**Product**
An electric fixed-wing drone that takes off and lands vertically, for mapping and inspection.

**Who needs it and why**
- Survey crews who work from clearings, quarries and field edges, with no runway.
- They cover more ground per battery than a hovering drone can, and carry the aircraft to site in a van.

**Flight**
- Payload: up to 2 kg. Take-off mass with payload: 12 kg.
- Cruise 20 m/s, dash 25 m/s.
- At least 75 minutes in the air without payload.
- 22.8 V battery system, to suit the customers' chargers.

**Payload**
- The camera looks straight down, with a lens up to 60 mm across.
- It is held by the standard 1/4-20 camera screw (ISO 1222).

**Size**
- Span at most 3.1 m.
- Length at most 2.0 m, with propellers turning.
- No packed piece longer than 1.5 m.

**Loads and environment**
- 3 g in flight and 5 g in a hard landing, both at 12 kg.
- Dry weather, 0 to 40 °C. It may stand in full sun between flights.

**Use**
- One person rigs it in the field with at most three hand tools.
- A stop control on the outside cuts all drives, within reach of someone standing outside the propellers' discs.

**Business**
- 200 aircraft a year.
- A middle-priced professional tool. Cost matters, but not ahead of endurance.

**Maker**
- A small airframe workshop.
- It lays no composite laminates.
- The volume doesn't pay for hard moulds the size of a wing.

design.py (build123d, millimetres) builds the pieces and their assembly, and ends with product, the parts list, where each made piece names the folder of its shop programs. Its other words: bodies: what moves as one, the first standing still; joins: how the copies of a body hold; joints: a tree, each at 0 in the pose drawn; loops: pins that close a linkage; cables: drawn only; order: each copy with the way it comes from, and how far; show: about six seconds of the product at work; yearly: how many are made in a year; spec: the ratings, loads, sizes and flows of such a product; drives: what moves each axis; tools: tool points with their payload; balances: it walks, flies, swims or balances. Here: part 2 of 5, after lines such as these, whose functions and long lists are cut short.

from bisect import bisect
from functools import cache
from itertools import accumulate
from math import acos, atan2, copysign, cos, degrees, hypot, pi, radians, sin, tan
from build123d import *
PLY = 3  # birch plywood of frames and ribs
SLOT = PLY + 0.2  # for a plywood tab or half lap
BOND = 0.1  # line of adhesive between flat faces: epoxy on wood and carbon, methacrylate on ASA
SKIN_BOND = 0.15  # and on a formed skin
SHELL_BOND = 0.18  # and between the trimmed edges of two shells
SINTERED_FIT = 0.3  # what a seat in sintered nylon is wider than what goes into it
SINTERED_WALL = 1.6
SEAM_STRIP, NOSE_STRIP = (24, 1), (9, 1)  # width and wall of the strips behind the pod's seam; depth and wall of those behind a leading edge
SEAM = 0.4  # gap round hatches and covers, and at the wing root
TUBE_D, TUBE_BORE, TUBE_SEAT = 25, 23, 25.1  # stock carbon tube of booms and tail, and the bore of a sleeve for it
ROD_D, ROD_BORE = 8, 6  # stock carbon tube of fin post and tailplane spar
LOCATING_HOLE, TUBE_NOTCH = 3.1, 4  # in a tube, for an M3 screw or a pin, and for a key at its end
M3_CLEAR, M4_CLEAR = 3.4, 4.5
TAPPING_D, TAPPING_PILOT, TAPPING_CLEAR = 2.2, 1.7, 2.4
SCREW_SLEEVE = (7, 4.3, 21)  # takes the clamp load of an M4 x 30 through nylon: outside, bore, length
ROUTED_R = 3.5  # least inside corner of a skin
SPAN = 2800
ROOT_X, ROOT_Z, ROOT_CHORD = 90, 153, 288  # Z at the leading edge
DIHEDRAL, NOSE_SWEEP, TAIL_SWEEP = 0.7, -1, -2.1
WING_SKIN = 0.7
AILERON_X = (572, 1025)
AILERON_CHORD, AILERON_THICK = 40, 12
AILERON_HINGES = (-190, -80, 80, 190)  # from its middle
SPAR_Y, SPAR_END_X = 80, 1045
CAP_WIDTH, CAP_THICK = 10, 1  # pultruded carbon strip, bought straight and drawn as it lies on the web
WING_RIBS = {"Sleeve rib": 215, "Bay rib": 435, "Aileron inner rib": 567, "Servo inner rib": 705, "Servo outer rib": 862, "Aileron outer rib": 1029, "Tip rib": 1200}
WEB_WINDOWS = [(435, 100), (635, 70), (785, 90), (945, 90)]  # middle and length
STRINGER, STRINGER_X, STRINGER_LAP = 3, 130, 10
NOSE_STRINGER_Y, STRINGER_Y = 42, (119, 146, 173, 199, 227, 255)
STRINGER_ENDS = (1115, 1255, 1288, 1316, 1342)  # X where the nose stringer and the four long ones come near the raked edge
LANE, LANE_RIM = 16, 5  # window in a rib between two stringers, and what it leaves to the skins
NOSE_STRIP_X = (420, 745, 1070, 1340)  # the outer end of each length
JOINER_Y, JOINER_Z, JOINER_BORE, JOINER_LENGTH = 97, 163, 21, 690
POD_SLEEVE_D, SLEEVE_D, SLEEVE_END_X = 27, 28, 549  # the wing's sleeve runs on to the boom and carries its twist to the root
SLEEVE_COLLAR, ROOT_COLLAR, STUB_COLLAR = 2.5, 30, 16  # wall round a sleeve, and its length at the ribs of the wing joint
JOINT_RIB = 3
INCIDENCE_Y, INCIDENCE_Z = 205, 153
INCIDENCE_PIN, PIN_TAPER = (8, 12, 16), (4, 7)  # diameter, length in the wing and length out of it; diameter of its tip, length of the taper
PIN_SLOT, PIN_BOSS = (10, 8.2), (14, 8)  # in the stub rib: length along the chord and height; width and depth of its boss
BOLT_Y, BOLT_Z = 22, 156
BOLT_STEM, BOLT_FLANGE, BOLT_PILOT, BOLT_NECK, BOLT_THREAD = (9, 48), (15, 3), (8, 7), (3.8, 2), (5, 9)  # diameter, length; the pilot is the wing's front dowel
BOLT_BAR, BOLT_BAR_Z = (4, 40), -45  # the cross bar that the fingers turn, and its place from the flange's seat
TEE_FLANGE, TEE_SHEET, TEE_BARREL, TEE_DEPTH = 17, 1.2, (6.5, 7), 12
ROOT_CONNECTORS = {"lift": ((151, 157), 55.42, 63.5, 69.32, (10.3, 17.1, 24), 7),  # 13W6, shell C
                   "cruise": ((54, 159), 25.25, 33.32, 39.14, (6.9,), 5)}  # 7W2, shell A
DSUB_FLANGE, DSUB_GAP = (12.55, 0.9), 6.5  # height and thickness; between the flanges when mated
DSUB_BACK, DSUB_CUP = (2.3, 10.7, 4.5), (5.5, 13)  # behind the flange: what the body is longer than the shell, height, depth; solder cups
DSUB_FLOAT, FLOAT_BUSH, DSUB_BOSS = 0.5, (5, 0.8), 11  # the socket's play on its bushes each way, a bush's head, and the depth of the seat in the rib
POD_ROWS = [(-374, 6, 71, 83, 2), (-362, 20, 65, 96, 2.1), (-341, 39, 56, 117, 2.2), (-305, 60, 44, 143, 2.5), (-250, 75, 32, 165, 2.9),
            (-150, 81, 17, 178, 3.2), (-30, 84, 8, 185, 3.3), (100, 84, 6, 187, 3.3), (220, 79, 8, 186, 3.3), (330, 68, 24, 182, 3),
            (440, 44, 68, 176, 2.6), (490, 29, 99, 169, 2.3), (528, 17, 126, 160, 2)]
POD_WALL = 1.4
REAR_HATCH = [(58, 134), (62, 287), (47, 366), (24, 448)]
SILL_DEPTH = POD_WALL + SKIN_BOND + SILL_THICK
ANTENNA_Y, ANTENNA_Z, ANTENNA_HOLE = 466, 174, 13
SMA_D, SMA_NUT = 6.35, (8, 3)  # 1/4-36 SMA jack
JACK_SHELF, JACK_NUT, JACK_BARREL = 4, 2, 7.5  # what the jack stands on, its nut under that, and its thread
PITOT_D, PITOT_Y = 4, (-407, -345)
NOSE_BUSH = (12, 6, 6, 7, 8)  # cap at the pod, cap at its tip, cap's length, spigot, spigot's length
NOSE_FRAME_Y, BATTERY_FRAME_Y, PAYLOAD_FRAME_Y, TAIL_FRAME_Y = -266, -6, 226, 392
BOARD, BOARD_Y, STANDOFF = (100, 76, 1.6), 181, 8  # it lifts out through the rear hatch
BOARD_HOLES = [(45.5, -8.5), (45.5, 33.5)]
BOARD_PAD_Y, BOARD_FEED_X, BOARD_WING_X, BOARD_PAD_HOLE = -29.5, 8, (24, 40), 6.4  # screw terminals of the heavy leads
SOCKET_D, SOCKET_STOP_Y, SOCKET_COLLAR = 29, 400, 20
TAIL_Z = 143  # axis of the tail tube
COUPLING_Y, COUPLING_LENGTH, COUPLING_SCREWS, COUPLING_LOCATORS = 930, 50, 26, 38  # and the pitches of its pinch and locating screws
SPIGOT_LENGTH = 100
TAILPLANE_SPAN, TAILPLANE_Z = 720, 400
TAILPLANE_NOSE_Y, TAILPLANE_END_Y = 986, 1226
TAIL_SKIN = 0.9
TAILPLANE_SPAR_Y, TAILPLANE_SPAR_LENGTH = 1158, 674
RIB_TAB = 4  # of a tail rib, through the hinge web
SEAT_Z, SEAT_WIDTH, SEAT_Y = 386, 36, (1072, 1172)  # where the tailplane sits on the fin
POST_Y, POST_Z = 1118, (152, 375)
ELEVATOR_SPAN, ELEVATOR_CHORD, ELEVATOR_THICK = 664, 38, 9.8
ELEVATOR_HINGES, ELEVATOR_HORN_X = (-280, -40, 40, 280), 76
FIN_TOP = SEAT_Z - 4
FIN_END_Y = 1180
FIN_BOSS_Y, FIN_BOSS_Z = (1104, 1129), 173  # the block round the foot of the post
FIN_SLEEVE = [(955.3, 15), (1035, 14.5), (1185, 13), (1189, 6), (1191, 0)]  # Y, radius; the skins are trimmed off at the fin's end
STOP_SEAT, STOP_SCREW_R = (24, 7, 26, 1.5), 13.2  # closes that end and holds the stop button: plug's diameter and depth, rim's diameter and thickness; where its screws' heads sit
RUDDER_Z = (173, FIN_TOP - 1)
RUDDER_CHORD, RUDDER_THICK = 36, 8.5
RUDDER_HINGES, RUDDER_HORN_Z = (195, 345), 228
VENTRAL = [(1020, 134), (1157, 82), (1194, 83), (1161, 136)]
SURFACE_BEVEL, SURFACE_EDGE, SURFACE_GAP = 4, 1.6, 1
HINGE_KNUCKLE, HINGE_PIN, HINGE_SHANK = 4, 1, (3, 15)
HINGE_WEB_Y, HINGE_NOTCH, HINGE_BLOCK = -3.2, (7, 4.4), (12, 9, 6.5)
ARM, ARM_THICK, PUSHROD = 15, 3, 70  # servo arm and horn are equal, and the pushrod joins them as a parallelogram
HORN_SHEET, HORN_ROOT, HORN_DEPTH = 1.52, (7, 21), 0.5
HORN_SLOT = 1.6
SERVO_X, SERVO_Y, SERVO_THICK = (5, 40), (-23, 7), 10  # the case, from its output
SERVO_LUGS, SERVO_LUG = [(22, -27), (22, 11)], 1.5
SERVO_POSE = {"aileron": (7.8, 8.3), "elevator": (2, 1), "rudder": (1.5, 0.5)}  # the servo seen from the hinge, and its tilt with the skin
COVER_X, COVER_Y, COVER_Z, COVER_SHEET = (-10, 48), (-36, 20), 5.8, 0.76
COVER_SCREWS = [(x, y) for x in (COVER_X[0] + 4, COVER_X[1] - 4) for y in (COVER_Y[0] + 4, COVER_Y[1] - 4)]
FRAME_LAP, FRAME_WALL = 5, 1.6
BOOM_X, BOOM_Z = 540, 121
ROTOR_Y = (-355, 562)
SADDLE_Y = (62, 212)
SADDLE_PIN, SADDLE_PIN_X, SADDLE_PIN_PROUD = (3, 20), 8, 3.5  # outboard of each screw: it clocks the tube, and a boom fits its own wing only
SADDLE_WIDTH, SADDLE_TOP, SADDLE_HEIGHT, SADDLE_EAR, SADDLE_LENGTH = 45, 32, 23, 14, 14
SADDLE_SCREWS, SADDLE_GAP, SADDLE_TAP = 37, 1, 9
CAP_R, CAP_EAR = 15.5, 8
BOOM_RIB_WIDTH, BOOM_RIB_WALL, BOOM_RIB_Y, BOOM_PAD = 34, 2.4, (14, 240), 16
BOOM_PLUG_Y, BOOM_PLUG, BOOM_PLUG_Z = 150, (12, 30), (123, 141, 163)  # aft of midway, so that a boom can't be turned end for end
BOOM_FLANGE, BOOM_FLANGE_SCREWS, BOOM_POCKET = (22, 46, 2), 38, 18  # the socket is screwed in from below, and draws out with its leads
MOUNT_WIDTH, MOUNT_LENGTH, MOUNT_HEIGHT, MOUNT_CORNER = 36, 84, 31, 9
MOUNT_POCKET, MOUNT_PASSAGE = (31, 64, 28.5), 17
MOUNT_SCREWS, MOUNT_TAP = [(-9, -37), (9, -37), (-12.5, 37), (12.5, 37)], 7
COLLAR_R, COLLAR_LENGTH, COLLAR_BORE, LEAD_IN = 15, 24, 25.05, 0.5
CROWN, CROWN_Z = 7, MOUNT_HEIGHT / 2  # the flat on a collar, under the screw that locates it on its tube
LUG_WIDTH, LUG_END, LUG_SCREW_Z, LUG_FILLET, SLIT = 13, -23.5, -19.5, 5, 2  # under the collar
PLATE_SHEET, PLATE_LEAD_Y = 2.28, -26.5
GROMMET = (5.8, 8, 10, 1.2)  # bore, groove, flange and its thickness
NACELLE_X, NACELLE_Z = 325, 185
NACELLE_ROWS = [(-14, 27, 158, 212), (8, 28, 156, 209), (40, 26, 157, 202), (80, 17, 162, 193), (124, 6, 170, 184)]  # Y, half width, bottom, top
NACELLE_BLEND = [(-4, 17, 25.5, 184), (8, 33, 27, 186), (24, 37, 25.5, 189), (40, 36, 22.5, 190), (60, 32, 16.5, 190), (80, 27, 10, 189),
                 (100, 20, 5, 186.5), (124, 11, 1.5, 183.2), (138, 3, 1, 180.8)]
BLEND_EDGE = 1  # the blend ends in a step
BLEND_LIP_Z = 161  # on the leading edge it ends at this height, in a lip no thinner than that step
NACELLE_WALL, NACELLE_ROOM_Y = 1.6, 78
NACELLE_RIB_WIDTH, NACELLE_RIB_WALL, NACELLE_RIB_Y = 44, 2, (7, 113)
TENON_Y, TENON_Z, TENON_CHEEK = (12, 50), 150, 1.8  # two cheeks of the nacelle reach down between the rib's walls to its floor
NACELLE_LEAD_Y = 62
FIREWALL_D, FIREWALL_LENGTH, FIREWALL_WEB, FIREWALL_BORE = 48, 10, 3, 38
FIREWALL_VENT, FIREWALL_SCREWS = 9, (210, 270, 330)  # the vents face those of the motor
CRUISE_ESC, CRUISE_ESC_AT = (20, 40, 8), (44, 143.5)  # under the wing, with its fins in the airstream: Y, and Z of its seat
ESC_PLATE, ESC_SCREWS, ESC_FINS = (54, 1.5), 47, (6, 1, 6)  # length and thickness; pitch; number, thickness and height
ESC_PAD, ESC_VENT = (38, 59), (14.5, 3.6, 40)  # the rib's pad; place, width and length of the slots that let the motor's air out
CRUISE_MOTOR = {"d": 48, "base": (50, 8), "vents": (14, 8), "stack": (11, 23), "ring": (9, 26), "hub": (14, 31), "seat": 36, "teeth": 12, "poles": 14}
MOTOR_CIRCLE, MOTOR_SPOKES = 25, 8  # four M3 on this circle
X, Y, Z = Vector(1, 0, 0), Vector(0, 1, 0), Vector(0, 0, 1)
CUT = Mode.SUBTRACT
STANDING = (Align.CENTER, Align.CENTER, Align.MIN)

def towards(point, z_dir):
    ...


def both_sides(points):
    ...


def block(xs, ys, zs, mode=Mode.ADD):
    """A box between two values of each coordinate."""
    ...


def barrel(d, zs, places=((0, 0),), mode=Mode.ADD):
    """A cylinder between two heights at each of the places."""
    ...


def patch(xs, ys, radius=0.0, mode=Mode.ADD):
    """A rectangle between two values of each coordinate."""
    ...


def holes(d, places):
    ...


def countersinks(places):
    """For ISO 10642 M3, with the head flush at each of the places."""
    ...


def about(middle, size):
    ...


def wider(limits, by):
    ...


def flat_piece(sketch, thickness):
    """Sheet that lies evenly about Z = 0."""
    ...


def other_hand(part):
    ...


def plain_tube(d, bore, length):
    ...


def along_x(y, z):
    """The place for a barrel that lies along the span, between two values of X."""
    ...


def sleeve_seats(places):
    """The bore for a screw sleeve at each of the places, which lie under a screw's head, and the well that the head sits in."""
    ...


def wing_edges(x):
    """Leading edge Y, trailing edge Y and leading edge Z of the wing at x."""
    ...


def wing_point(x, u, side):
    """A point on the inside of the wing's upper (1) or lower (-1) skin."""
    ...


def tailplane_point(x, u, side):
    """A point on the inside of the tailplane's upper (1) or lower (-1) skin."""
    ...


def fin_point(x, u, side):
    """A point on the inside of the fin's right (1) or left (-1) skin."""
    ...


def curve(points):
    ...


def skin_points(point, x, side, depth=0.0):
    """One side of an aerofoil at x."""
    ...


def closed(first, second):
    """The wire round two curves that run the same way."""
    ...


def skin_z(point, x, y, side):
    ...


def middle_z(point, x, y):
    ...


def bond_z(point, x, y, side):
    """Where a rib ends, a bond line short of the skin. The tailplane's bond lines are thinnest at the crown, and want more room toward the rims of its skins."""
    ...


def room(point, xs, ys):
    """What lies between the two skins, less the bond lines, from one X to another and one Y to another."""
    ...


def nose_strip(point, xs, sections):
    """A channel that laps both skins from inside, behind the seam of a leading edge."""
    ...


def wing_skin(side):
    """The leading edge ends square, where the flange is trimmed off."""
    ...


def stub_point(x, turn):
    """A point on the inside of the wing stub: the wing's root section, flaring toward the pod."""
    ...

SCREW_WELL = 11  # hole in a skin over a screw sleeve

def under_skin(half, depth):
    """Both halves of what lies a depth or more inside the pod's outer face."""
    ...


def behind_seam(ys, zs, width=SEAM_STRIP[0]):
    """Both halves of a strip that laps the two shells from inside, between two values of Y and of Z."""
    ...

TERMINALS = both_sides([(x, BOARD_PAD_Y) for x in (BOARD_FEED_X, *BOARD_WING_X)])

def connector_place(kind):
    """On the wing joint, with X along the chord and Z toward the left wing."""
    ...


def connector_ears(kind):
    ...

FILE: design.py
def connector_seats(outward):
    """Each half lies sunk in its rib and is screwed in from the joint's face. outward: 1 on the wing's rib, -1 on the pod's."""
    seat = outward * (DSUB_GAP / 2 + DSUB_FLANGE[1])
    for kind, (_, shell, _, flange, _, _) in ROOT_CONNECTORS.items():
        sunk = flange + 2 * DSUB_FLOAT, DSUB_FLANGE[0] + 2 * DSUB_FLOAT
        with Locations(connector_place(kind)):
            block(about(0, sunk[0] + 2 * SINTERED_WALL), about(0, sunk[1] + 2 * SINTERED_WALL), (0, outward * DSUB_BOSS))
            block(about(0, sunk[0]), about(0, sunk[1]), (0, seat), CUT)
            block(about(0, shell + DSUB_BACK[0] + 2 * DSUB_FLOAT), about(0, DSUB_BACK[1] + 2 * DSUB_FLOAT), (0, outward * DSUB_BOSS), CUT)
            barrel(TAPPING_PILOT, (0, outward * DSUB_BOSS), connector_ears(kind), CUT)


def stub_rib_outline():
    turns = [0.42 + (2 * pi - 0.84) * k / 40 for k in range(41)]
    points = [stub_point(ROOT_X, turn + pi) for turn in turns]
    inward = [Vector(0, (b - a).Z, -(b - a).Y).normalized() * SKIN_BOND for a, b in zip([points[0], *points], [*points[1:], points[-1]])]
    points = [((p + step).Y, (p + step).Z) for p, step in zip(points, inward)]
    with BuildSketch() as rib:
        make_face([curve(points), Edge.make_line(points[-1], points[0])])
    return rib.sketch


@cache
def make_left_stub_rib():
    outline, sleeve, collar = Plane.YZ.offset(ROOT_X) * stub_rib_outline(), along_x(JOINER_Y, JOINER_Z), (ROOT_X - STUB_COLLAR, ROOT_X)
    with BuildPart() as rib:
        barrel(POD_SLEEVE_D + 2 * SLEEVE_COLLAR, collar, sleeve)
        extrude(outline, amount=STUB_COLLAR, dir=-X, mode=Mode.INTERSECT)
        extrude(outline, amount=JOINT_RIB, dir=-X)
        barrel(PIN_BOSS[0], (ROOT_X - PIN_BOSS[1], ROOT_X), along_x(INCIDENCE_Y, INCIDENCE_Z))
        connector_seats(-1)
        barrel(POD_SLEEVE_D + 2 * BOND, collar, sleeve, CUT)
        barrel(BOLT_PILOT[0] + SINTERED_FIT, collar, along_x(BOLT_Y, BOLT_Z), CUT)
        with BuildSketch(Plane.YZ.offset(ROOT_X)), Locations((INCIDENCE_Y, INCIDENCE_Z)):
            SlotOverall(*PIN_SLOT)  # sets the incidence, and leaves the pitch from the joiner free
        extrude(amount=-PIN_BOSS[1], mode=CUT)
    return rib.part


def make_right_stub_rib():
    return other_hand(make_left_stub_rib())


def make_tail_socket():
    axis, end = [towards((0, 0, TAIL_Z), Y)], POD_ROWS[-1][0]
    post_y, shoulder, shelf = REAR_HATCH[-1][1] - 4, TAIL_FRAME_Y + PLY / 2, ANTENNA_Z - JACK_SHELF
    with BuildPart() as collar:  # fills the pod's tail
        block((0, 50), (end - SOCKET_COLLAR, end), about(TAIL_Z, 100))
    with BuildPart() as post:  # carries the rear sill
        block((0, 5), about(post_y, 8), (TAIL_Z, TAIL_Z + 50))
    seams = behind_seam((shoulder + BOND, end - SOCKET_COLLAR), (0, TAIL_Z)) + behind_seam((ANTENNA_Y + 4, end - SOCKET_COLLAR), (TAIL_Z, 2 * TAIL_Z))
    with BuildPart() as socket:
        add(under_skin(collar.part, POD_WALL + SKIN_BOND) + under_skin(post.part, SILL_DEPTH + SKIN_BOND) + seams)
        barrel(SOCKET_D, (TAIL_FRAME_Y - 4, end - 1), axis)
        barrel(SOCKET_D + 9, (shoulder, shoulder + 2.5), axis)
        barrel(ANTENNA_HOLE - SEAM, (TAIL_Z, ANTENNA_Z), [(0, ANTENNA_Y)])
        barrel(TUBE_D + SINTERED_FIT, (SOCKET_STOP_Y, end), axis, CUT)
        block(about(0, TUBE_NOTCH - 2 * BOND), about(SOCKET_STOP_Y, 2 * TUBE_NOTCH - 1), (TAIL_Z - TUBE_D / 2 - 1, TAIL_Z))  # key of the tail tube
        barrel(TUBE_BORE - 2, (0, end), axis, CUT)
        barrel(SMA_D + SINTERED_FIT, (shelf, ANTENNA_Z), [(0, ANTENNA_Y)], CUT)
        with BuildSketch(Plane.XY.offset(TAIL_Z + SOCKET_D / 2 + 0.5)):  # holds the jack's nut, and lets its lead out forward
            patch(about(0, SMA_NUT[0] + SINTERED_FIT), (ANTENNA_Y - ANTENNA_HOLE, ANTENNA_Y))
            with Locations((0, ANTENNA_Y)):
                RegularPolygon((SMA_NUT[0] + SINTERED_FIT) / 2, 6, major_radius=False, rotation=30)
        extrude(amount=shelf - TAIL_Z - SOCKET_D / 2 - 0.5, mode=CUT)
        barrel(6, about(post_y, 10), [towards((0, 0, TAIL_Z + SOCKET_D / 2 + 3.5), Y)], CUT)  # way of the lead and its MMCX plug
    return socket.part


def make_nose_bush():
    cap, tip, length, spigot, depth = NOSE_BUSH
    bore = (PITOT_D + BOND) / 2
    with BuildPart() as bush:
        with BuildSketch(Plane.XZ):
            Polygon((bore, -depth), (spigot / 2, -depth), (spigot / 2, 0), (cap / 2, 0), (cap / 2, 0.5), (tip / 2, length), (bore, length), align=None)
        revolve()
    return bush.part


BOLT_TIP = BOLT_PILOT[1] + BOLT_NECK[1] + BOLT_THREAD[1]


def make_wing_bolt():
    with BuildPart() as bolt:
        barrel(BOLT_STEM[0], (-BOLT_FLANGE[1] - BOLT_STEM[1], 0))
        barrel(BOLT_FLANGE[0], (-BOLT_FLANGE[1], 0))
        barrel(BOLT_PILOT[0], (0, BOLT_PILOT[1]))
        chamfer(bolt.edges().group_by(Axis.Z)[0] + bolt.edges().group_by(Axis.Z)[-1], 0.6)
        barrel(BOLT_NECK[0], (0, BOLT_TIP))
        barrel(BOLT_THREAD[0], (BOLT_TIP - BOLT_THREAD[1], BOLT_TIP))
        chamfer(bolt.edges().group_by(Axis.Z)[-1], 0.6)
        barrel(BOLT_BAR[0], about(0, BOLT_BAR[1]), along_x(0, BOLT_BAR_Z), CUT)
    return bolt.part


def make_incidence_pin():
    d, inside, outside = INCIDENCE_PIN
    with BuildPart() as pin:
        with BuildSketch(Plane.XZ):
            Polygon((0, -inside), (d / 2 - 0.5, -inside), (d / 2, 0.5 - inside), (d / 2, outside - PIN_TAPER[1]), (PIN_TAPER[0] / 2, outside), (0, outside), align=None)
        revolve()
    return pin.part


def make_power_board():
    with BuildPart() as board:
        with BuildSketch():
            RectangleRounded(BOARD[0], BOARD[1], 4)
            holes(3.2, both_sides(BOARD_HOLES))
            holes(BOARD_PAD_HOLE, TERMINALS)
        extrude(amount=BOARD[2])
    return board.part


# ======== Control surfaces and their servos ========


def aileron_point(x):
    y = wing_edges(x)[1] - AILERON_CHORD
    return Vector(x, y, middle_z(wing_point, x, y))


@cache
def hinge_place(surface):
    """On the hinge line, in the plane of the horn: X along the line, Y to the trailing edge, Z to the servo's side."""
    if surface == "elevator":
        return Plane((ELEVATOR_HORN_X, TAILPLANE_END_Y - ELEVATOR_CHORD, TAILPLANE_Z), -X, -Z).location
    if surface == "rudder":
        return Plane((RUDDER_HORN_Z, FIN_END_Y - RUDDER_CHORD, 0), -X, -Z).location
    inner, outer = map(aileron_point, AILERON_X)
    middle = (inner + outer) / 2
    return Plane(middle, inner - outer, (inner - outer).cross(wing_point(middle.X, 1, 1) - Z * SHELL_BOND / 2 - middle)).location


def output_place(surface):
    """On the servo's output, in the middle of its arm, which stands parallel to the horn."""
    rise = radians(SERVO_POSE[surface][0])
    return hinge_place(surface) * Location(((ARM_THICK - HORN_SHEET) / 2, -PUSHROD * cos(rise), PUSHROD * sin(rise)))


def servo_place(surface):
    return output_place(surface) * Rotation(-SERVO_POSE[surface][1], 0, 0)


def in_plan(place):
    """The same place, seen from above."""
    along = Plane(place).x_dir
    return Location((place.position.X, place.position.Y), degrees(atan2(along.Y, along.X)))


# length along the hinge, chord, thickness and the hinges, all from the horn
SURFACES = {"aileron": (about(0, AILERON_X[1] - AILERON_X[0]), AILERON_CHORD, AILERON_THICK, AILERON_HINGES),
            "elevator": (about(ELEVATOR_HORN_X, ELEVATOR_SPAN), ELEVATOR_CHORD, ELEVATOR_THICK, [ELEVATOR_HORN_X - x for x in ELEVATOR_HINGES]),
            "rudder": ([RUDDER_HORN_Z - z for z in RUDDER_Z[::-1]], RUDDER_CHORD, RUDDER_THICK, [RUDDER_HORN_Z - z for z in RUDDER_HINGES])}


def surface_section(surface):
    _, chord, thick, _ = SURFACES[surface]
    return [(0, 0), (SURFACE_BEVEL, -thick / 2), (chord, -SURFACE_EDGE / 2), (chord, SURFACE_EDGE / 2), (SURFACE_BEVEL, thick / 2)]


def control_surface(surface):
    ends, _, thick, hinges = SURFACES[surface]
    with BuildPart() as strip:
        with BuildSketch(Plane.YZ.offset(ends[0])):
            Polygon(*surface_section(surface), align=None)
        extrude(amount=ends[1] - ends[0], dir=X)
        with BuildSketch():
            for x in hinges:
                patch(about(x, HINGE_NOTCH[0]), (-HINGE_NOTCH[1], HINGE_NOTCH[1]), 1.7)
        extrude(amount=thick, both=True, mode=CUT)
        barrel(HINGE_SHANK[0] + BOND, (0, HINGE_SHANK[1] + 1), [towards((x, 0, 0), Y) for x in hinges], CUT)
        with BuildSketch(Plane.XY.offset(HORN_DEPTH)), Locations((0, sum(HORN_ROOT) / 2)):
            SlotCenterToCenter(HORN_ROOT[1] - HORN_ROOT[0], HORN_SLOT, rotation=90)
        extrude(amount=thick, mode=CUT)
    return strip.part


def make_aileron():
    return control_surface("aileron")


def make_elevator():
    return control_surface("elevator")


def make_rudder():
    return control_surface("rudder")


def make_horn():
    with BuildSketch() as horn:
        Polygon((HORN_ROOT[0], HORN_DEPTH), (HORN_ROOT[1], HORN_DEPTH), (HORN_ROOT[1], 6.5), (2, ARM + 2), (-2, ARM - 2), (HORN_ROOT[0], 7), align=None)
        with Locations((0, ARM)):
            Circle(3.5)
        holes(2.1, [(0, ARM)])
    return flat_piece(horn.sketch, HORN_SHEET)


def hinge_web(point, surface, ends, ribs=()):
    """The strip that closes the skins in front of a control surface, and takes its hinges and the tabs of the ribs."""
    place = hinge_place(surface)
    edges = []
    for side in (1, -1):
        edge = []
        for x in (ends[0] + (ends[1] - ends[0]) * k / 16 for k in range(17)):
            z = 0
            for _ in range(3):
                spot = (place * Location((x, HINGE_WEB_Y, z))).position
                z = Plane(place).to_local_coords(Vector(spot.X, spot.Y, skin_z(point, spot.X, spot.Y, side))).Z
            edge.append((x, z + side * SKIN_BOND))
        edges.append(edge)
    with BuildSketch() as web:
        make_face(closed(*edges).edges())
        holes(HINGE_SHANK[0] + BOND, [(x, 0) for x in SURFACES[surface][3]])
        for x in ribs:
            patch(about(x, SLOT), about(0, RIB_TAB + 2 * BOND), mode=CUT)
    return flat_piece(web.sketch, PLY)


def make_hinge_block():  # ahead of the web, for the rest of a hinge's shank
    face = HINGE_WEB_Y - PLY - BOND
    with BuildPart() as boss:
        block(about(0, HINGE_BLOCK[0]), (face - HINGE_BLOCK[1], face), about(0, HINGE_BLOCK[2]))
        barrel(HINGE_SHANK[0] + BOND, (face - HINGE_BLOCK[1], face), [towards((0, 0, 0), Y)], CUT)
    return boss.part


def web_place(surface):
    return hinge_place(surface) * Plane.XZ.offset(PLY / 2 - HINGE_WEB_Y).location


def surface_notch(surface):
    """What the skins leave open for a control surface, seen from above."""
    ends, chord, _, _ = SURFACES[surface]
    with BuildSketch() as notch, Locations(in_plan(hinge_place(surface))):
        patch(wider(ends, SURFACE_GAP), (SURFACE_GAP, -2 * chord), ROUTED_R)
    return notch.sketch


def servo_window(surface):
    """The opening in the lower skin, seen from above."""
    with BuildSketch() as window, Locations(in_plan(servo_place(surface) * Location((0, 0, COVER_Z)))):
        patch(wider(COVER_X, SEAM), [-y for y in wider(COVER_Y, SEAM)], 4 + SEAM)
    return window.sketch


@cache
def servo_bay():
    """The flange and tub that hold a servo, and the room that they leave it."""
    floor, (lug_x, _) = -SERVO_THICK / 2 - 0.2, SERVO_LUGS[0]
    lugs = SERVO_LUGS[0][1] - 3.5, SERVO_LUGS[1][1] + 3.5
    with BuildPart() as tub:
        block(wider(COVER_X, FRAME_LAP), wider(COVER_Y, FRAME_LAP), (COVER_Z - 2, COVER_Z + 8))
        block((-6, SERVO_X[1] + 0.5 + FRAME_WALL), (SERVO_Y[0] - 0.5 - FRAME_WALL, 11 + FRAME_WALL), (floor - FRAME_WALL, COVER_Z))
        block(about(lug_x, 8 + 2 * FRAME_WALL), wider(lugs, FRAME_WALL), (floor - FRAME_WALL, COVER_Z))
        barrel(6, (-2, COVER_Z), COVER_SCREWS)
    with BuildPart() as pocket:
        with BuildSketch(Plane.XY.offset(COVER_Z)):
            patch(wider(COVER_X, SEAM + 0.2), wider(COVER_Y, SEAM + 0.2), 4)
        extrude(amount=10)
        block(wider(SERVO_X, 0.5), wider(SERVO_Y, 0.5), (floor, COVER_Z))
        block((-4, SERVO_X[0]), about(0, 22), (floor, COVER_Z))
        block(about(lug_x, 8), lugs, (-SERVO_LUG / 2, COVER_Z))
        block((SERVO_X[1], COVER_X[1] + 2 * FRAME_LAP), about(sum(SERVO_Y) / 2, 8), about(0, 6))  # way of the lead
        barrel(TAPPING_PILOT, (floor - FRAME_WALL, 0), SERVO_LUGS)
        barrel(TAPPING_PILOT, (-2, COVER_Z), COVER_SCREWS)
    return tub.part, pocket.part


@cache
def servo_frame_box(surface):
    return (servo_place(surface) * servo_bay()[0]).bounding_box()


def servo_frame(point, surface, ways):
    """Two walls tie the tub to both skins and to the hinge web. ways: what they leave open for a tube or for stringers, seen along X."""
    (tub, pocket), box = (servo_place(surface) * shape for shape in servo_bay()), servo_frame_box(surface)
    xs, ys = (box.min.X, box.max.X), (box.min.Y + 1, hinge_place(surface).position.Y)
    with BuildPart() as walls:
        for x in wider(xs, -FRAME_WALL / 2 - 1):
            block(about(x, FRAME_WALL + 2), ys, wider((box.min.Z, box.max.Z), 20))
        with Locations(hinge_place(surface)):
            block(about(0, SPAN), (HINGE_WEB_Y - PLY - BOND, 20), about(0, 100), CUT)
        extrude(Plane.YZ * ways, amount=SPAN, dir=X, mode=CUT)
    with BuildPart() as frame:
        add([tub, walls.part])
        add(room(point, wider(xs, 2), wider(ys, 3)), mode=Mode.INTERSECT)
        add(pocket, mode=CUT)
    return frame.part


def rod_way(y, z):
    with BuildSketch() as way, Locations((y, z)):
        Circle((ROD_D + SINTERED_FIT) / 2)
    return way.sketch


@cache
def make_left_servo_frame():
    return servo_frame(wing_point, "aileron", stringer_slots(servo_frame_box("aileron").min.X))


def make_right_servo_frame():
    return other_hand(make_left_servo_frame())


def make_elevator_servo_frame():
    return servo_frame(tailplane_point, "elevator", rod_way(TAILPLANE_SPAR_Y, TAILPLANE_Z))


def make_rudder_servo_frame():
    return servo_frame(fin_point, "rudder", rod_way(POST_Y, 0))


def make_servo_cover():
    with BuildSketch() as cover:
        patch(COVER_X, COVER_Y, 4)
        patch(about(0, ARM_THICK + 2), about(0, 20), 1.5, CUT)
        holes(TAPPING_CLEAR, COVER_SCREWS)
    return flat_piece(cover.sketch, COVER_SHEET)


# ======== Wing, drawn as the left one ========

BOOM_RIB_X, NACELLE_RIB_X = about(BOOM_X, BOOM_RIB_WIDTH), about(NACELLE_X, NACELLE_RIB_WIDTH)
BOOM_RIB_WALLS, NACELLE_RIB_WALLS = wider(BOOM_RIB_X, -BOOM_RIB_WALL / 2), wider(NACELLE_RIB_X, -NACELLE_RIB_WALL / 2)
WING_HEIGHTS = (BOOM_Z, 2 * ROOT_Z)
# Y, inner end and outer end
STRINGERS = {"Inner nose stringer": (NOSE_STRINGER_Y, STRINGER_X, NACELLE_RIB_X[0] - BOND), "Outer nose stringer": (NOSE_STRINGER_Y, NACELLE_RIB_X[1] + BOND, STRINGER_ENDS[0]),
             **{f"{nth} stringer": (y, STRINGER_X, end) for nth, y, end in zip(("First", "Second", "Third", "Fourth", "Fifth", "Sixth"), STRINGER_Y, (*STRINGER_ENDS[1:], *[BOOM_RIB_X[0] - BOND] * 2))}}
LANES = [(a + b) / 2 for a, b in zip(STRINGER_Y, STRINGER_Y[1:])]


def nacelle_window():
    """In the upper skin, for the nacelle's tenon and leads."""
    with BuildSketch() as window:
        patch(wider(NACELLE_RIB_X, 2 * BOND - NACELLE_RIB_WALL), wider(TENON_Y, ROUTED_R), ROUTED_R)
    return window.sketch


def controller_pad(grow=0.0):
    with BuildSketch() as pad:
        patch(about(NACELLE_X, ESC_PAD[0] + 2 * grow), about(CRUISE_ESC_AT[0], ESC_PAD[1] + 2 * grow), ROUTED_R + grow)
    return pad.sketch


def boom_pads(grow=0.0):
    with BuildSketch() as pads:
        for y in SADDLE_Y:
            patch(about(BOOM_X, BOOM_RIB_WIDTH - 2 + 2 * grow), about(y, BOOM_PAD + 2 * grow), ROUTED_R + grow)
        patch(about(BOOM_X, BOOM_FLANGE[0] + 2 + 2 * grow), about(BOOM_PLUG_Y, BOOM_FLANGE[1] + 2 + 2 * grow), ROUTED_R + grow)
    return pads.sketch


def trimmed_skin(whole, windows, wells=()):
    with BuildPart() as panel:
        add(whole)
        for sketch in windows:
            extrude(sketch, amount=2 * TAILPLANE_Z, dir=Z, both=True, mode=CUT)
        if wells:
            barrel(SCREW_WELL, (0, 2 * TAILPLANE_Z), wells, CUT)
    return panel.part


WING_WELLS = [(BOOM_X, y) for y in SADDLE_Y]


@cache
def make_left_upper_skin():
    return trimmed_skin(wing_skin(1), [surface_notch("aileron"), nacelle_window()], WING_WELLS)


@cache
def make_left_lower_skin():
    return trimmed_skin(wing_skin(-1), [surface_notch("aileron"), servo_window("aileron"), boom_pads(SEAM), controller_pad(SEAM)])


def make_right_upper_skin():
    return other_hand(make_left_upper_skin())


def make_right_lower_skin():
    return other_hand(make_left_lower_skin())


def rib_blank(point, x, thick, end, start=NOSE_STRIP[0] + 0.5):
    """The outline that fits between the skins on both faces of a rib, from start behind the nose; its X is the aircraft's Y, its Y the aircraft's Z."""
    faces = about(x, thick)
    nose = max(point(at, 0, 1).Y for at in faces) + start
    height = lambda y, side: side * min(side * bond_z(point, at, y - ahead, side) for at in faces for ahead in (0, SKIN_BOND))
    with BuildSketch() as blank:
        make_face(closed(*([(y := nose + (end - nose) * share * (0.85 * share + 0.15), height(y, side)) for share in (k / 16 for k in range(17))] for side in (1, -1))).edges())
    return blank.sketch


def rib_windows(point, x, spans):
    """Slots along the middle of a rib, which take the leads and leave a rim."""
    for start, end in spans:
        height = min(skin_z(point, x, y, 1) - skin_z(point, x, y, -1) for y in (start + 5, end - 3)) - 10
        ends = [Vector(y, middle_z(point, x, y)) for y in (start + height / 2, end - height / 2)]
        SlotCenterPoint((ends[0] + ends[1]) / 2, ends[1], height, mode=CUT)


def spar_z(x, side):
    """The outer face of a spar cap."""
    return side * (min(side * skin_z(wing_point, x, y, side) for y in about(SPAR_Y, CAP_WIDTH)) - SKIN_BOND)


def spar_notches(x):
    """Room for both caps, and the lower half of the lap with the web."""
    for side in (1, -1):
        patch(about(SPAR_Y, CAP_WIDTH + 0.4), (spar_z(x, side) - side * (CAP_THICK + 0.3), spar_z(x, side) + side * 5), mode=CUT)
    patch(about(SPAR_Y, SLOT), (spar_z(x, -1), middle_z(wing_point, x, SPAR_Y) + BOND), mode=CUT)


def lap_z(x, y):
    """Where a stringer's notch meets a rib's slot."""
    return max(skin_z(wing_point, x, y, 1) - STRINGER_LAP, middle_z(wing_point, x, y))


def stringer_slots(x):
    with BuildSketch() as slots:
        for y, start, end in STRINGERS.values():
            if start < x < end:
                patch(about(y, STRINGER + 2 * BOND), (lap_z(x, y) - BOND, WING_HEIGHTS[1]))
    return slots.sketch


def lane_windows(x, lanes):
    """Windows between the stringers, which take the leads."""
    for y in lanes:
        low, high = (side * min(side * skin_z(wing_point, x, at, side) for at in about(y, LANE)) for side in (-1, 1))
        patch(about(y, LANE), wider((low, high), -LANE_RIM), 3, CUT)


def spar_tie(xs):
    """A collar round the wing's sleeve, whose flat side is bonded to the spar web between its caps."""
    face = SPAR_Y + PLY / 2 + BOND
    low, high = (side * (min(side * spar_z(x, side) for x in xs) - CAP_THICK - 2 * SINTERED_FIT) for side in (-1, 1))
    with BuildPart() as tie:
        with BuildSketch(Plane.YZ.offset(xs[0])):
            with Locations((JOINER_Y, JOINER_Z)):
                Circle(SLEEVE_D / 2 + SLEEVE_COLLAR)
            patch((face, JOINER_Y), (low, high))
            patch((0, face), WING_HEIGHTS, mode=CUT)
        extrude(amount=xs[1] - xs[0])
    return tie.part


def web_front(surface, x):
    """Y of the hinge web's front face at x."""
    face = Plane(hinge_place(surface) * Location((0, HINGE_WEB_Y - PLY, 0)))
    return face.origin.Y + (x - face.origin.X) * face.x_dir.Y / face.x_dir.X


def wing_rib(name):
    x = WING_RIBS[name]
    nose, tail, _ = wing_edges(x)
    with BuildSketch() as rib:
        add(rib_blank(wing_point, x, PLY, web_front("aileron", x) - 1.05 if AILERON_X[0] < x < AILERON_X[1] else tail - 12))
        add(stringer_slots(x), mode=CUT)
        lane_windows(x, LANES[:3 if x < SPAR_END_X else 2])
        if x < SLEEVE_END_X:  # it starts behind the sleeve, and sits on it
            patch((0, JOINER_Y + SLEEVE_D / 4), WING_HEIGHTS, mode=CUT)
            holes(SLEEVE_D + 2 * BOND, [(JOINER_Y, JOINER_Z)])
        elif x < SPAR_END_X:
            spar_notches(x)
            lane_windows(x, [(NOSE_STRINGER_Y + SPAR_Y) / 2, (SPAR_Y + STRINGER_Y[0]) / 2])
    return flat_piece(rib.sketch, PLY)


def make_sleeve_rib():
    return wing_rib("Sleeve rib")


def make_bay_rib():
    return wing_rib("Bay rib")


def make_aileron_inner_rib():
    return wing_rib("Aileron inner rib")

def make_servo_inner_rib():
    return wing_rib("Servo inner rib")


def make_servo_outer_rib():
    return wing_rib("Servo outer rib")


def make_aileron_outer_rib():
    return wing_rib("Aileron outer rib")


def make_tip_rib():
    return wing_rib("Tip rib")


def stringer(name):
    y, start, end = STRINGERS[name]
    frame = servo_frame_box("aileron")
    edge = lambda side: [(x, side * min(side * bond_z(wing_point, x, at, side) for at in about(y, STRINGER))) for x in (start + (end - start) * k / 40 for k in range(41))]
    laps = [about(x, PLY) for x in WING_RIBS.values() if y > SPAR_Y or x > SLEEVE_END_X] + [BOOM_RIB_X] + [(frame.min.X, frame.max.X)] * (y > frame.min.Y)
    with BuildSketch() as web:
        make_face(closed(edge(1), edge(-1)).edges())
        for xs in laps:
            if start < xs[0] < end:
                patch(wider(xs, BOND), (0, lap_z(xs[1], y)), mode=CUT)
    return flat_piece(web.sketch, STRINGER)


def make_inner_nose_stringer():
    return stringer("Inner nose stringer")


def make_outer_nose_stringer():
    return stringer("Outer nose stringer")


def make_first_stringer():
    return stringer("First stringer")


def make_second_stringer():
    return stringer("Second stringer")


def make_third_stringer():
    return stringer("Third stringer")


def make_fourth_stringer():
    return stringer("Fourth stringer")


def make_fifth_stringer():
    return stringer("Fifth stringer")


def make_sixth_stringer():
    return stringer("Sixth stringer")


NOSE_STRIPS = ("root nose strip", "middle nose strip", "outer nose strip", "tip nose strip")


def strip_ends(k):
    return wider((ROOT_X + JOINT_RIB, *NOSE_STRIP_X)[k:k + 2], -BOND)


def strip_place(k):
    """At the inner end of a length of the leading edge, with X toward its outer end."""
    start, end = (wing_point(x, 0, 1) for x in strip_ends(k))
    return Plane(start, end - start, (end - start).cross(Y)).location


@cache
def wing_nose_strip(k):
    with BuildPart() as strip:
        add(strip_place(k).inverse() * nose_strip(wing_point, strip_ends(k), 5 + 4 * k))
    return strip.part


def make_left_root_nose_strip():
    return wing_nose_strip(0)


def make_right_root_nose_strip():
    return other_hand(wing_nose_strip(0))


def make_left_middle_nose_strip():
    return wing_nose_strip(1)


def make_right_middle_nose_strip():
    return other_hand(wing_nose_strip(1))


def make_left_outer_nose_strip():
    return wing_nose_strip(2)


def make_right_outer_nose_strip():
    return other_hand(wing_nose_strip(2))


def make_left_tip_nose_strip():
    return wing_nose_strip(3)


def make_right_tip_nose_strip():
    return other_hand(wing_nose_strip(3))


@cache
def make_left_root_rib():
    bolt, pin, collar = along_x(BOLT_Y, BOLT_Z), along_x(INCIDENCE_Y, INCIDENCE_Z), (ROOT_X, ROOT_X + ROOT_COLLAR)
    with BuildPart() as rib:
        add(spar_tie((ROOT_X + JOINT_RIB, collar[1])))
        add(room(wing_point, wider(collar, 2), about(JOINER_Y, 2 * SLEEVE_D)), mode=Mode.INTERSECT)
        extrude(Plane.YZ.offset(ROOT_X) * rib_blank(wing_point, ROOT_X + JOINT_RIB / 2, JOINT_RIB, ROOT_CHORD - 12, 1.5), amount=JOINT_RIB, dir=X)
        barrel(TEE_FLANGE, (ROOT_X, ROOT_X + TEE_DEPTH), bolt)
        barrel(INCIDENCE_PIN[0] + 4, (ROOT_X, ROOT_X + INCIDENCE_PIN[1] + SINTERED_WALL), pin)
        connector_seats(1)
        barrel(SLEEVE_D + 2 * BOND, collar, along_x(JOINER_Y, JOINER_Z), CUT)
        barrel(BOLT_PILOT[0] + SINTERED_FIT, (ROOT_X, ROOT_X + TEE_DEPTH - TEE_BARREL[1]), bolt, CUT)
        barrel(TEE_BARREL[0] + 2 * BOND, collar, bolt, CUT)
        barrel(INCIDENCE_PIN[0] + BOND, (ROOT_X, ROOT_X + INCIDENCE_PIN[1]), pin, CUT)
    return rib.part


def make_right_root_rib():
    return other_hand(make_left_root_rib())


def make_sleeve_stop():  # keeps the joiner in the middle
    with BuildSketch() as disc:
        Circle(TUBE_SEAT / 2 - BOND)
    return flat_piece(disc.sketch, PLY)


def spar_line(side, depth):
    start = ROOT_X + JOINT_RIB + BOND
    return [(x, spar_z(x, side) - side * depth) for x in (start + (SPAR_END_X - start) * k / 20 for k in range(21))]


def make_spar_web():
    laps = [(x, SLOT) for x in WING_RIBS.values() if SLEEVE_END_X < x < SPAR_END_X]
    laps += [(x, wall + SINTERED_FIT) for walls, wall in ((BOOM_RIB_WALLS, BOOM_RIB_WALL), (NACELLE_RIB_WALLS, NACELLE_RIB_WALL)) for x in walls]
    with BuildSketch() as web:
        make_face(closed(*(spar_line(side, CAP_THICK + BOND) for side in (1, -1))).edges())
        for x, width in laps:
            patch(about(x, width), (middle_z(wing_point, x, SPAR_Y) - BOND, spar_z(x, 1) + 5), mode=CUT)
        for x, length in WEB_WINDOWS:
            with Locations((x, middle_z(wing_point, x, SPAR_Y))):
                SlotOverall(length, 14, rotation=DIHEDRAL, mode=CUT)
    return flat_piece(web.sketch, PLY)


def spar_cap(side):
    with BuildSketch() as strip:
        make_face(closed(spar_line(side, 0), spar_line(side, CAP_THICK)).edges())
    return flat_piece(strip.sketch, CAP_WIDTH)


def make_upper_spar_cap():
    return spar_cap(1)


def make_lower_spar_cap():
    return spar_cap(-1)


def make_aileron_web():
    return hinge_web(wing_point, "aileron", wider(SURFACES["aileron"][0], SURFACE_GAP))


BOOM_SEAT = BOOM_Z + SADDLE_HEIGHT
BOOM_SOCKET_SCREWS = [(0, y) for y in about(0, BOOM_FLANGE_SCREWS)]


@cache
def make_left_boom_rib():
    sleeve, socket = along_x(JOINER_Y, JOINER_Z), Location((BOOM_X, BOOM_PLUG_Y, BOOM_SEAT))
    with BuildPart() as rib:
        for x in BOOM_RIB_WALLS:
            with BuildSketch(Plane.YZ.offset(x)):
                patch(BOOM_RIB_Y, WING_HEIGHTS)
                spar_notches(x)
                add(stringer_slots(x), mode=CUT)
                lane_windows(x, LANES[:3])
            extrude(amount=BOOM_RIB_WALL / 2, both=True)
        for y in SADDLE_Y:  # hard points
            block(BOOM_RIB_X, about(y, BOOM_PAD + 4), (BOOM_Z, BOOM_SEAT + 8))
            block(BOOM_RIB_X, about(y, 4), WING_HEIGHTS)
            barrel(SCREW_WELL + 4, WING_HEIGHTS, [(BOOM_X, y)])
        block(BOOM_RIB_X, about(BOOM_PLUG_Y, BOOM_FLANGE[1] + 6), (BOOM_Z, BOOM_SEAT + 7))
        with BuildSketch(Plane.YZ.offset(BOOM_RIB_X[0])):  # solid round the slot of the fourth stringer, where the rib is lowest
            patch((LANES[2] + LANE / 2, SADDLE_Y[1]), WING_HEIGHTS)
            add(stringer_slots(BOOM_RIB_WALLS[0]), mode=CUT)
        extrude(amount=BOOM_RIB_WIDTH)
        add(spar_tie(wider(BOOM_RIB_X, -BOOM_RIB_WALL)))
        add(room(wing_point, wider(BOOM_RIB_X, 3), wider(BOOM_RIB_Y, 3)), mode=Mode.INTERSECT)
        extrude(boom_pads().moved(Location((0, 0, BOOM_SEAT))), amount=6)  # the pads stand through the lower skin
        barrel(SLEEVE_D + 2 * BOND, (BOOM_RIB_X[0], SLEEVE_END_X), sleeve, CUT)
        barrel(TUBE_BORE, BOOM_RIB_X, sleeve, CUT)
        with Locations(socket):
            block(about(0, BOOM_POCKET), about(0, BOOM_PLUG[1] + SINTERED_FIT), (0, 8), CUT)
            barrel(TAPPING_PILOT, (0, 8), BOOM_SOCKET_SCREWS, CUT)
        sleeve_seats([Location((BOOM_X, y, BOOM_SEAT + SCREW_SLEEVE[2])) for y in SADDLE_Y])
        barrel(SADDLE_PIN[0] + SINTERED_FIT, (BOOM_SEAT, BOOM_SEAT + SADDLE_PIN_PROUD + 1), [(BOOM_X + SADDLE_PIN_X, y) for y in SADDLE_Y], CUT)
    return rib.part


def make_right_boom_rib():
    return other_hand(make_left_boom_rib())


ESC_EARS = [(0, y) for y in about(0, ESC_SCREWS)]


@cache
def make_left_nacelle_rib():  # ties the nacelle to spar and sleeve, and carries its controller
    y, seat = CRUISE_ESC_AT
    with BuildPart() as rib:
        for x in NACELLE_RIB_WALLS:
            with BuildSketch(Plane.YZ.offset(x)):
                patch(NACELLE_RIB_Y, WING_HEIGHTS)
                spar_notches(x)
                lane_windows(x, [NACELLE_LEAD_Y])
            extrude(amount=NACELLE_RIB_WALL / 2, both=True)
        block(NACELLE_RIB_X, about(y, ESC_PAD[1] + 2), (BOOM_Z, TENON_Z))
        add(spar_tie(wider(NACELLE_RIB_X, -NACELLE_RIB_WALL)))
        add(room(wing_point, wider(NACELLE_RIB_X, 3), wider(NACELLE_RIB_Y, 1)), mode=Mode.INTERSECT)
        extrude(controller_pad().moved(Location((0, 0, seat))), amount=TENON_Z - seat)  # stands through the lower skin
        barrel(SLEEVE_D + 2 * BOND, NACELLE_RIB_X, along_x(JOINER_Y, JOINER_Z), CUT)
        with Locations((NACELLE_X, y)):
            block(about(0, CRUISE_ESC[0] + 1), about(0, CRUISE_ESC[1] + 1), (seat, TENON_Z), CUT)
            barrel(TAPPING_PILOT, (seat, TENON_Z), ESC_EARS, CUT)
            for x in about(0, 2 * ESC_VENT[0]):
                block(about(x, ESC_VENT[1]), about(0, ESC_VENT[2]), (seat, TENON_Z), CUT)
    return rib.part


def make_right_nacelle_rib():
    return other_hand(make_left_nacelle_rib())


def nacelle_body(rows, wall=0.0):
    return Solid.make_loft([Wire([Edge.make_ellipse(half - wall, (high - low) / 2 - wall, Plane((NACELLE_X, y, (low + high) / 2), -X, Y))]) for y, half, low, high in rows])


def nacelle_blend():
    """The hollow curve by which the nacelle's sides run out on the wing."""
    sections = []
    for y, foot, half, top in NACELLE_BLEND:
        skin = {way: max(skin_z(wing_point, NACELLE_X + way * foot, y, 1), NACELLE_ROWS[0][2]) + WING_SKIN + SKIN_BOND for way in (1, -1)}
        corner = min(foot - 0.8, half + 0.25 * (foot - half))
        left, right = ([Vector(NACELLE_X + way * x, y, z) for x, z in ((foot, base - 2), (foot, base + BLEND_EDGE), (corner, base + BLEND_EDGE + 0.1), (half, top))] for way, base in skin.items())
        sections.append(Wire([Edge.make_line(*left[:2]), Edge.make_bezier(*left[1:]), Edge.make_line(left[3], right[3]), Edge.make_bezier(*right[:0:-1]), Edge.make_line(right[1], right[0]), Edge.make_line(right[0], left[0])]))
    return Solid.make_loft(sections)


NACELLE_MOUTH = Plane((NACELLE_X, NACELLE_ROWS[0][0], NACELLE_Z), X, -Y).location
FIREWALL_SPOTS = [Rotation(0, 0, angle) * towards((0, 0, -FIREWALL_LENGTH / 2), X) for angle in FIREWALL_SCREWS]  # Z points out of the rim
NACELLE_SCREW_R = NACELLE_ROWS[0][1] + 0.1


@cache
def make_left_nacelle():
    spots, cheeks = [NACELLE_MOUTH * spot for spot in FIREWALL_SPOTS], wider(NACELLE_RIB_X, -NACELLE_RIB_WALL - SKIN_BOND)
    wing, sole = (Solid.make_loft([closed(*(skin_points(wing_point, x, side, WING_SKIN + SKIN_BOND + more) for side in (1, -1))) for x in about(NACELLE_X, 90)]) for more in (0, NACELLE_WALL))
    with BuildPart() as hollow:
        add(nacelle_body(NACELLE_ROWS, NACELLE_WALL))
        block(about(NACELLE_X, 70), (NACELLE_ROWS[0][0] + FIREWALL_LENGTH + 2, NACELLE_ROOM_Y), about(NACELLE_Z, 70), Mode.INTERSECT)
        add(sole, mode=CUT)
    with BuildPart() as nacelle:
        add(nacelle_blend())
        split(bisect_by=Plane.XY.offset(BLEND_LIP_Z))
        add(nacelle_body(NACELLE_ROWS))
        add(wing, mode=CUT)
        block(cheeks, TENON_Y, (TENON_Z + BOND, NACELLE_Z))
        add(hollow.part, mode=CUT)
        block(wider(cheeks, -TENON_CHEEK), TENON_Y, (TENON_Z, NACELLE_Z), CUT)  # way of the leads and the air
        barrel(FIREWALL_D + SINTERED_FIT, (-FIREWALL_LENGTH, 0), [NACELLE_MOUTH], CUT)
        barrel(FIREWALL_D - 5, (-FIREWALL_LENGTH - 3, 0), [NACELLE_MOUTH], CUT)
        barrel(M3_CLEAR, (FIREWALL_D / 2 - 1, NACELLE_SCREW_R), spots, CUT)
        countersinks([spot * Location((0, 0, NACELLE_SCREW_R)) for spot in spots])
    return nacelle.part


def make_right_nacelle():
    return other_hand(make_left_nacelle())


MOTOR_SCREWS = [(MOTOR_CIRCLE / 2 * cos(radians(a)), MOTOR_CIRCLE / 2 * sin(radians(a))) for a in range(45, 360, 90)]
FIREWALL_VENT_R = CRUISE_MOTOR["vents"][0]
FIREWALL_VENTS = [(0, 0), *((FIREWALL_VENT_R * cos(radians(a)), FIREWALL_VENT_R * sin(radians(a))) for a in range(0, 360, 90))]


def make_firewall():
    with BuildPart() as wall:
        barrel(FIREWALL_D, (-FIREWALL_LENGTH, 0))
        chamfer(wall.edges().group_by(Axis.Z)[0], 0.5)
        barrel(FIREWALL_BORE, (-FIREWALL_LENGTH, -FIREWALL_WEB), mode=CUT)
        barrel(FIREWALL_VENT, (-FIREWALL_WEB, 0), FIREWALL_VENTS, CUT)
        barrel(M3_CLEAR, (-FIREWALL_WEB, 0), MOTOR_SCREWS, CUT)
        barrel(3, (FIREWALL_BORE / 2 - 1, FIREWALL_D / 2), FIREWALL_SPOTS, CUT)  # M3
    return wall.part


# ======== Lift booms ========

BOOM_ENDS = wider(ROTOR_Y, -MOUNT_LENGTH / 2)
PINCH_Y = MOUNT_LENGTH / 2 + (COLLAR_LENGTH + SLIT) / 2


def make_boom():
    with BuildPart() as boom:
        with Locations(towards((0, BOOM_ENDS[0], 0), Y)):
            add(plain_tube(TUBE_D, TUBE_BORE, BOOM_ENDS[1] - BOOM_ENDS[0]))
        with BuildSketch():
            patch(about(0, BOOM_PLUG[0] + 2 * BOND), about(BOOM_PLUG_Y, BOOM_PLUG[1] + 2 * BOND), 3)  # for the plug, cut by the maker of the tube
            with Locations(*((0, y) for y in wider(ROTOR_Y, -PINCH_Y)), *both_sides([(SADDLE_PIN_X, y) for y in SADDLE_Y])):
                Circle(LOCATING_HOLE / 2)  # drilled in line with it: they set the rotors upright; a left or a right boom uses one pin hole of each pair
        extrude(amount=TUBE_D, mode=CUT)
    return boom.part


def saddle_profile():
    with BuildSketch() as profile:
        half = [(SADDLE_WIDTH / 2, SADDLE_GAP / 2), (SADDLE_WIDTH / 2, SADDLE_EAR), (SADDLE_TOP / 2, SADDLE_HEIGHT)]
        Polygon(*half, *((-x, y) for x, y in half[::-1]), align=None)
        fillet(profile.vertices().filter_by_position(Axis.Y, SADDLE_EAR, SADDLE_HEIGHT), 2)
        Circle(TUBE_D / 2, mode=CUT)
    return profile.sketch


SADDLE_SPOTS = [towards((x, 0, 0), Y) for x in about(0, SADDLE_SCREWS)]


def make_saddle():
    with BuildPart() as saddle:
        extrude(saddle_profile(), amount=SADDLE_LENGTH / 2, both=True)
        barrel(3, (0, SADDLE_GAP / 2 + SADDLE_TAP), SADDLE_SPOTS, CUT)  # M3
        barrel(2.5, (0, SADDLE_GAP / 2 + SADDLE_TAP + 1.5), SADDLE_SPOTS, CUT)
        barrel(4, (0, SADDLE_HEIGHT), [towards((0, 0, 0), Y)], CUT)  # M4
        barrel(SADDLE_PIN[0], (0, SADDLE_HEIGHT), [towards((SADDLE_PIN_X, 0, 0), Y)], CUT)
    return saddle.part


def saddle_cap_profile():
    with BuildSketch() as profile:
        Circle(CAP_R)
        patch(about(0, SADDLE_WIDTH), (-SADDLE_GAP / 2 - CAP_EAR, 0))
        fillet(profile.vertices().filter_by(lambda v: v.Y < -CAP_EAR and abs(v.X) < CAP_R), ROUTED_R)
        patch(about(0, 2 * SADDLE_WIDTH), (-SADDLE_GAP / 2, SADDLE_WIDTH), mode=CUT)
        Circle(TUBE_D / 2, mode=CUT)
    return profile.sketch


def make_saddle_cap():
    with BuildPart() as cap:
        extrude(saddle_cap_profile(), amount=SADDLE_LENGTH / 2, both=True)
        barrel(M3_CLEAR, (-CAP_R, 0), SADDLE_SPOTS, CUT)
    return cap.part


def collar_profile():
    """A ring with a flat on top and a lug underneath for its pinch screws, without the bore."""
    slope = atan2(CROWN / 2, CROWN_Z) + acos(COLLAR_R / hypot(CROWN / 2, CROWN_Z))
    x, y = COLLAR_R * sin(slope), COLLAR_R * cos(slope)
    with BuildSketch() as profile:
        Circle(COLLAR_R)
        Polygon((0, 0), (x, y), (CROWN / 2, CROWN_Z), (-CROWN / 2, CROWN_Z), (-x, y), align=None)
        patch(about(0, LUG_WIDTH), (0, LUG_END))
        fillet(profile.vertices().filter_by_position(Axis.Y, -COLLAR_R, -1), LUG_FILLET)
        fillet(profile.vertices().group_by(Axis.Y)[0], 1)
    return profile.sketch


def collar(ys, screws, locators, mouths):
    """A slit collar along Y; the pinch screws come from +X, the locating screws from above. mouths: the ends that a tube enters by, -1 or 1."""
    spots = [towards((0, y, LUG_SCREW_Z), X) for y in screws]
    with BuildPart() as ring:
        extrude(Plane.XZ.offset(-ys[0]) * collar_profile(), amount=ys[1] - ys[0], dir=Y)
        barrel(COLLAR_BORE, ys, [towards((0, 0, 0), Y)], CUT)
        with Locations(*(towards((0, ys[end > 0], 0), Y * -end) for end in mouths)):
            Cone(COLLAR_BORE / 2 + LEAD_IN, COLLAR_BORE / 2 - LEAD_IN, 2 * LEAD_IN, align=STANDING, mode=CUT)
        block(about(0, SLIT), ys, (0, LUG_END), CUT)
        barrel(M3_CLEAR, (0, LUG_WIDTH), spots, CUT)
        barrel(3, (-LUG_WIDTH, 0), spots, CUT)  # M3
        barrel(3, (0, CROWN_Z), [(0, y) for y in locators], CUT)  # M3
    return ring.part


def mount_outline():
    with BuildSketch() as outline:
        Rectangle(MOUNT_WIDTH, MOUNT_LENGTH)
        chamfer(outline.vertices().group_by(Axis.Y)[0], MOUNT_CORNER)
        fillet(outline.vertices().filter_by_position(Axis.Y, -MOUNT_LENGTH, 0), 4)
    return outline.sketch


def mount_pocket():
    with BuildSketch() as pocket:
        RectangleRounded(MOUNT_POCKET[0], MOUNT_POCKET[1], 5.5)
    return pocket.sketch


def make_motor_mount():
    top, back = MOUNT_HEIGHT / 2, MOUNT_LENGTH / 2
    with BuildPart() as mount:
        extrude(mount_outline(), amount=top, both=True)
        add(collar((back, back + COLLAR_LENGTH), [PINCH_Y], [PINCH_Y], [1]))
        block(about(0, MOUNT_WIDTH), (back, back + SLIT), (0, LUG_END), CUT)  # frees the collar's lower half from the box
        extrude(Plane.XY.offset(top) * mount_pocket(), amount=-MOUNT_POCKET[2], mode=CUT)  # room of the controller
        barrel(MOUNT_PASSAGE, (0, back), [towards((0, 0, 0), Y)], CUT)
        barrel(3, (top - MOUNT_TAP, top), MOUNT_SCREWS, CUT)  # M3
        barrel(2.5, (top - MOUNT_TAP - 2, top), MOUNT_SCREWS, CUT)
    return mount.part


def make_motor_plate():
    with BuildSketch() as plate:
        add(mount_outline())
        holes(M3_CLEAR, MOUNT_SCREWS + MOTOR_SCREWS)
        holes(11, [(0, 0)])
        holes(GROMMET[1], [(0, PLATE_LEAD_Y)])  # way of the phase leads
    return flat_piece(plate.sketch, PLATE_SHEET)


# ======== Tail ========


def make_tail_coupling():
    return collar(about(0, COUPLING_LENGTH), about(0, COUPLING_SCREWS), about(0, COUPLING_LOCATORS), [-1, 1])


def sleeve_outline(depth):
    """The bulge round the tail tube's spigot, a depth inside the outer face; a room runs past the open end."""
    rows = [(FIN_SLEEVE[0][0] - 2 * max(depth, 0), FIN_SLEEVE[0][1]), *FIN_SLEEVE[1:]]
    with BuildSketch() as outline:
        Polygon(*((TAIL_Z + r, y) for y, r in rows), *((TAIL_Z - r, y) for y, r in rows[-2::-1]), align=None)
        if depth:
            offset(amount=-depth)
        patch((0, TAIL_Z), (0, SPAN), mode=Mode.INTERSECT)
    return outline.sketch


def fin_sleeve(depth, turn=360):
    with BuildPart() as sleeve:
        revolve(sleeve_outline(depth), Axis((TAIL_Z, 0, 0), Y), turn)
    return sleeve.part


def make_ventral_blade():
    with BuildSketch() as blade:
        Polygon(*((z, y) for y, z in VENTRAL[::-1]), align=None)
        fillet(blade.vertices().filter_by_position(Axis.X, 0, TAIL_Z - 30), 4)
        add(sleeve_outline(-BOND), mode=CUT)
    return flat_piece(blade.sketch, PLY)


@cache
def fin_half(inside):
    """The fin's right half with its sleeve, or the room in it, which runs past the open ends."""
    wall, sections = 0 if inside else TAIL_SKIN, []
    for x in (TAIL_Z, FIN_TOP + inside):
        points = skin_points(fin_point, x, 1, wall)
        corners = [points[-1], *[fin_point(x, 1, 1)] * (not inside), points[0]]
        sections.append(Wire([curve(points), *(Edge.make_line(a, b) for a, b in zip(corners, corners[1:]))]))
    with BuildPart() as half:
        add([Solid.make_loft(sections), fin_sleeve(TAIL_SKIN - wall, 180).translate((0, 0, SHELL_BOND / 2))])
    return half.part


def foot_end():
    """What the skins leave open at the end of the fin's foot, and the holes for the screws of the stop button's seat."""
    with BuildSketch() as end:
        patch((0, RUDDER_Z[0] - SURFACE_GAP), (FIN_END_Y, 2 * FIN_END_Y))
        with Locations((TAIL_Z, FIN_END_Y - STOP_SEAT[1] / 2)):
            Circle(TAPPING_CLEAR / 2)
    return end.sketch


def rudder_notch():
    with BuildSketch() as notch:
        patch((RUDDER_Z[0] - SURFACE_GAP, 2 * FIN_TOP), (FIN_END_Y - RUDDER_CHORD - SURFACE_GAP, 2 * FIN_END_Y), ROUTED_R)
    return notch.sketch


@cache
def make_right_fin_skin():
    return trimmed_skin(fin_half(False).cut(fin_half(True)), [rudder_notch(), foot_end()])


def make_left_fin_skin():
    return trimmed_skin(make_right_fin_skin().mirror(Plane.XY), [servo_window("rudder")])


def make_fin_root():  # takes the spigot and the post
    stop, end = COUPLING_Y + SPIGOT_LENGTH, FIN_BOSS_Y[1]
    axis, post, everywhere = [towards((TAIL_Z, 0, 0), Y)], [towards((0, POST_Y, 0), X)], about(0, SPAN)
    with BuildPart() as root:
        add(fin_sleeve(TAIL_SKIN + SKIN_BOND))
        block(everywhere, (FIN_SLEEVE[0][0], end), everywhere, Mode.INTERSECT)
        add(room(fin_point, (TAIL_Z, FIN_BOSS_Z), FIN_BOSS_Y))
        barrel(TUBE_D + SINTERED_FIT, (COUPLING_Y, stop), axis, CUT)
        block((TAIL_Z - TUBE_D / 2 - 0.5, TAIL_Z - TUBE_BORE / 2 + 1), about(stop, 2 * TUBE_NOTCH - 1), about(0, TUBE_NOTCH - 2 * BOND))  # key of the spigot
        barrel(TUBE_BORE - 5, (stop, end), axis, CUT)
        barrel(ROD_D + SINTERED_FIT, (TAIL_Z, FIN_BOSS_Z), post, CUT)
        block((TAIL_Z, SPAN), (stop + 14, POST_Y - 30), about(0, 10), CUT)  # way of the rudder's lead
    return root.part


def tailplane_seat(grow=0.0):
    with BuildSketch() as seat:
        patch(about(0, SEAT_WIDTH + 2 * grow), wider(SEAT_Y, grow), SEAT_WIDTH / 2 - 1 + grow)
    return seat.sketch
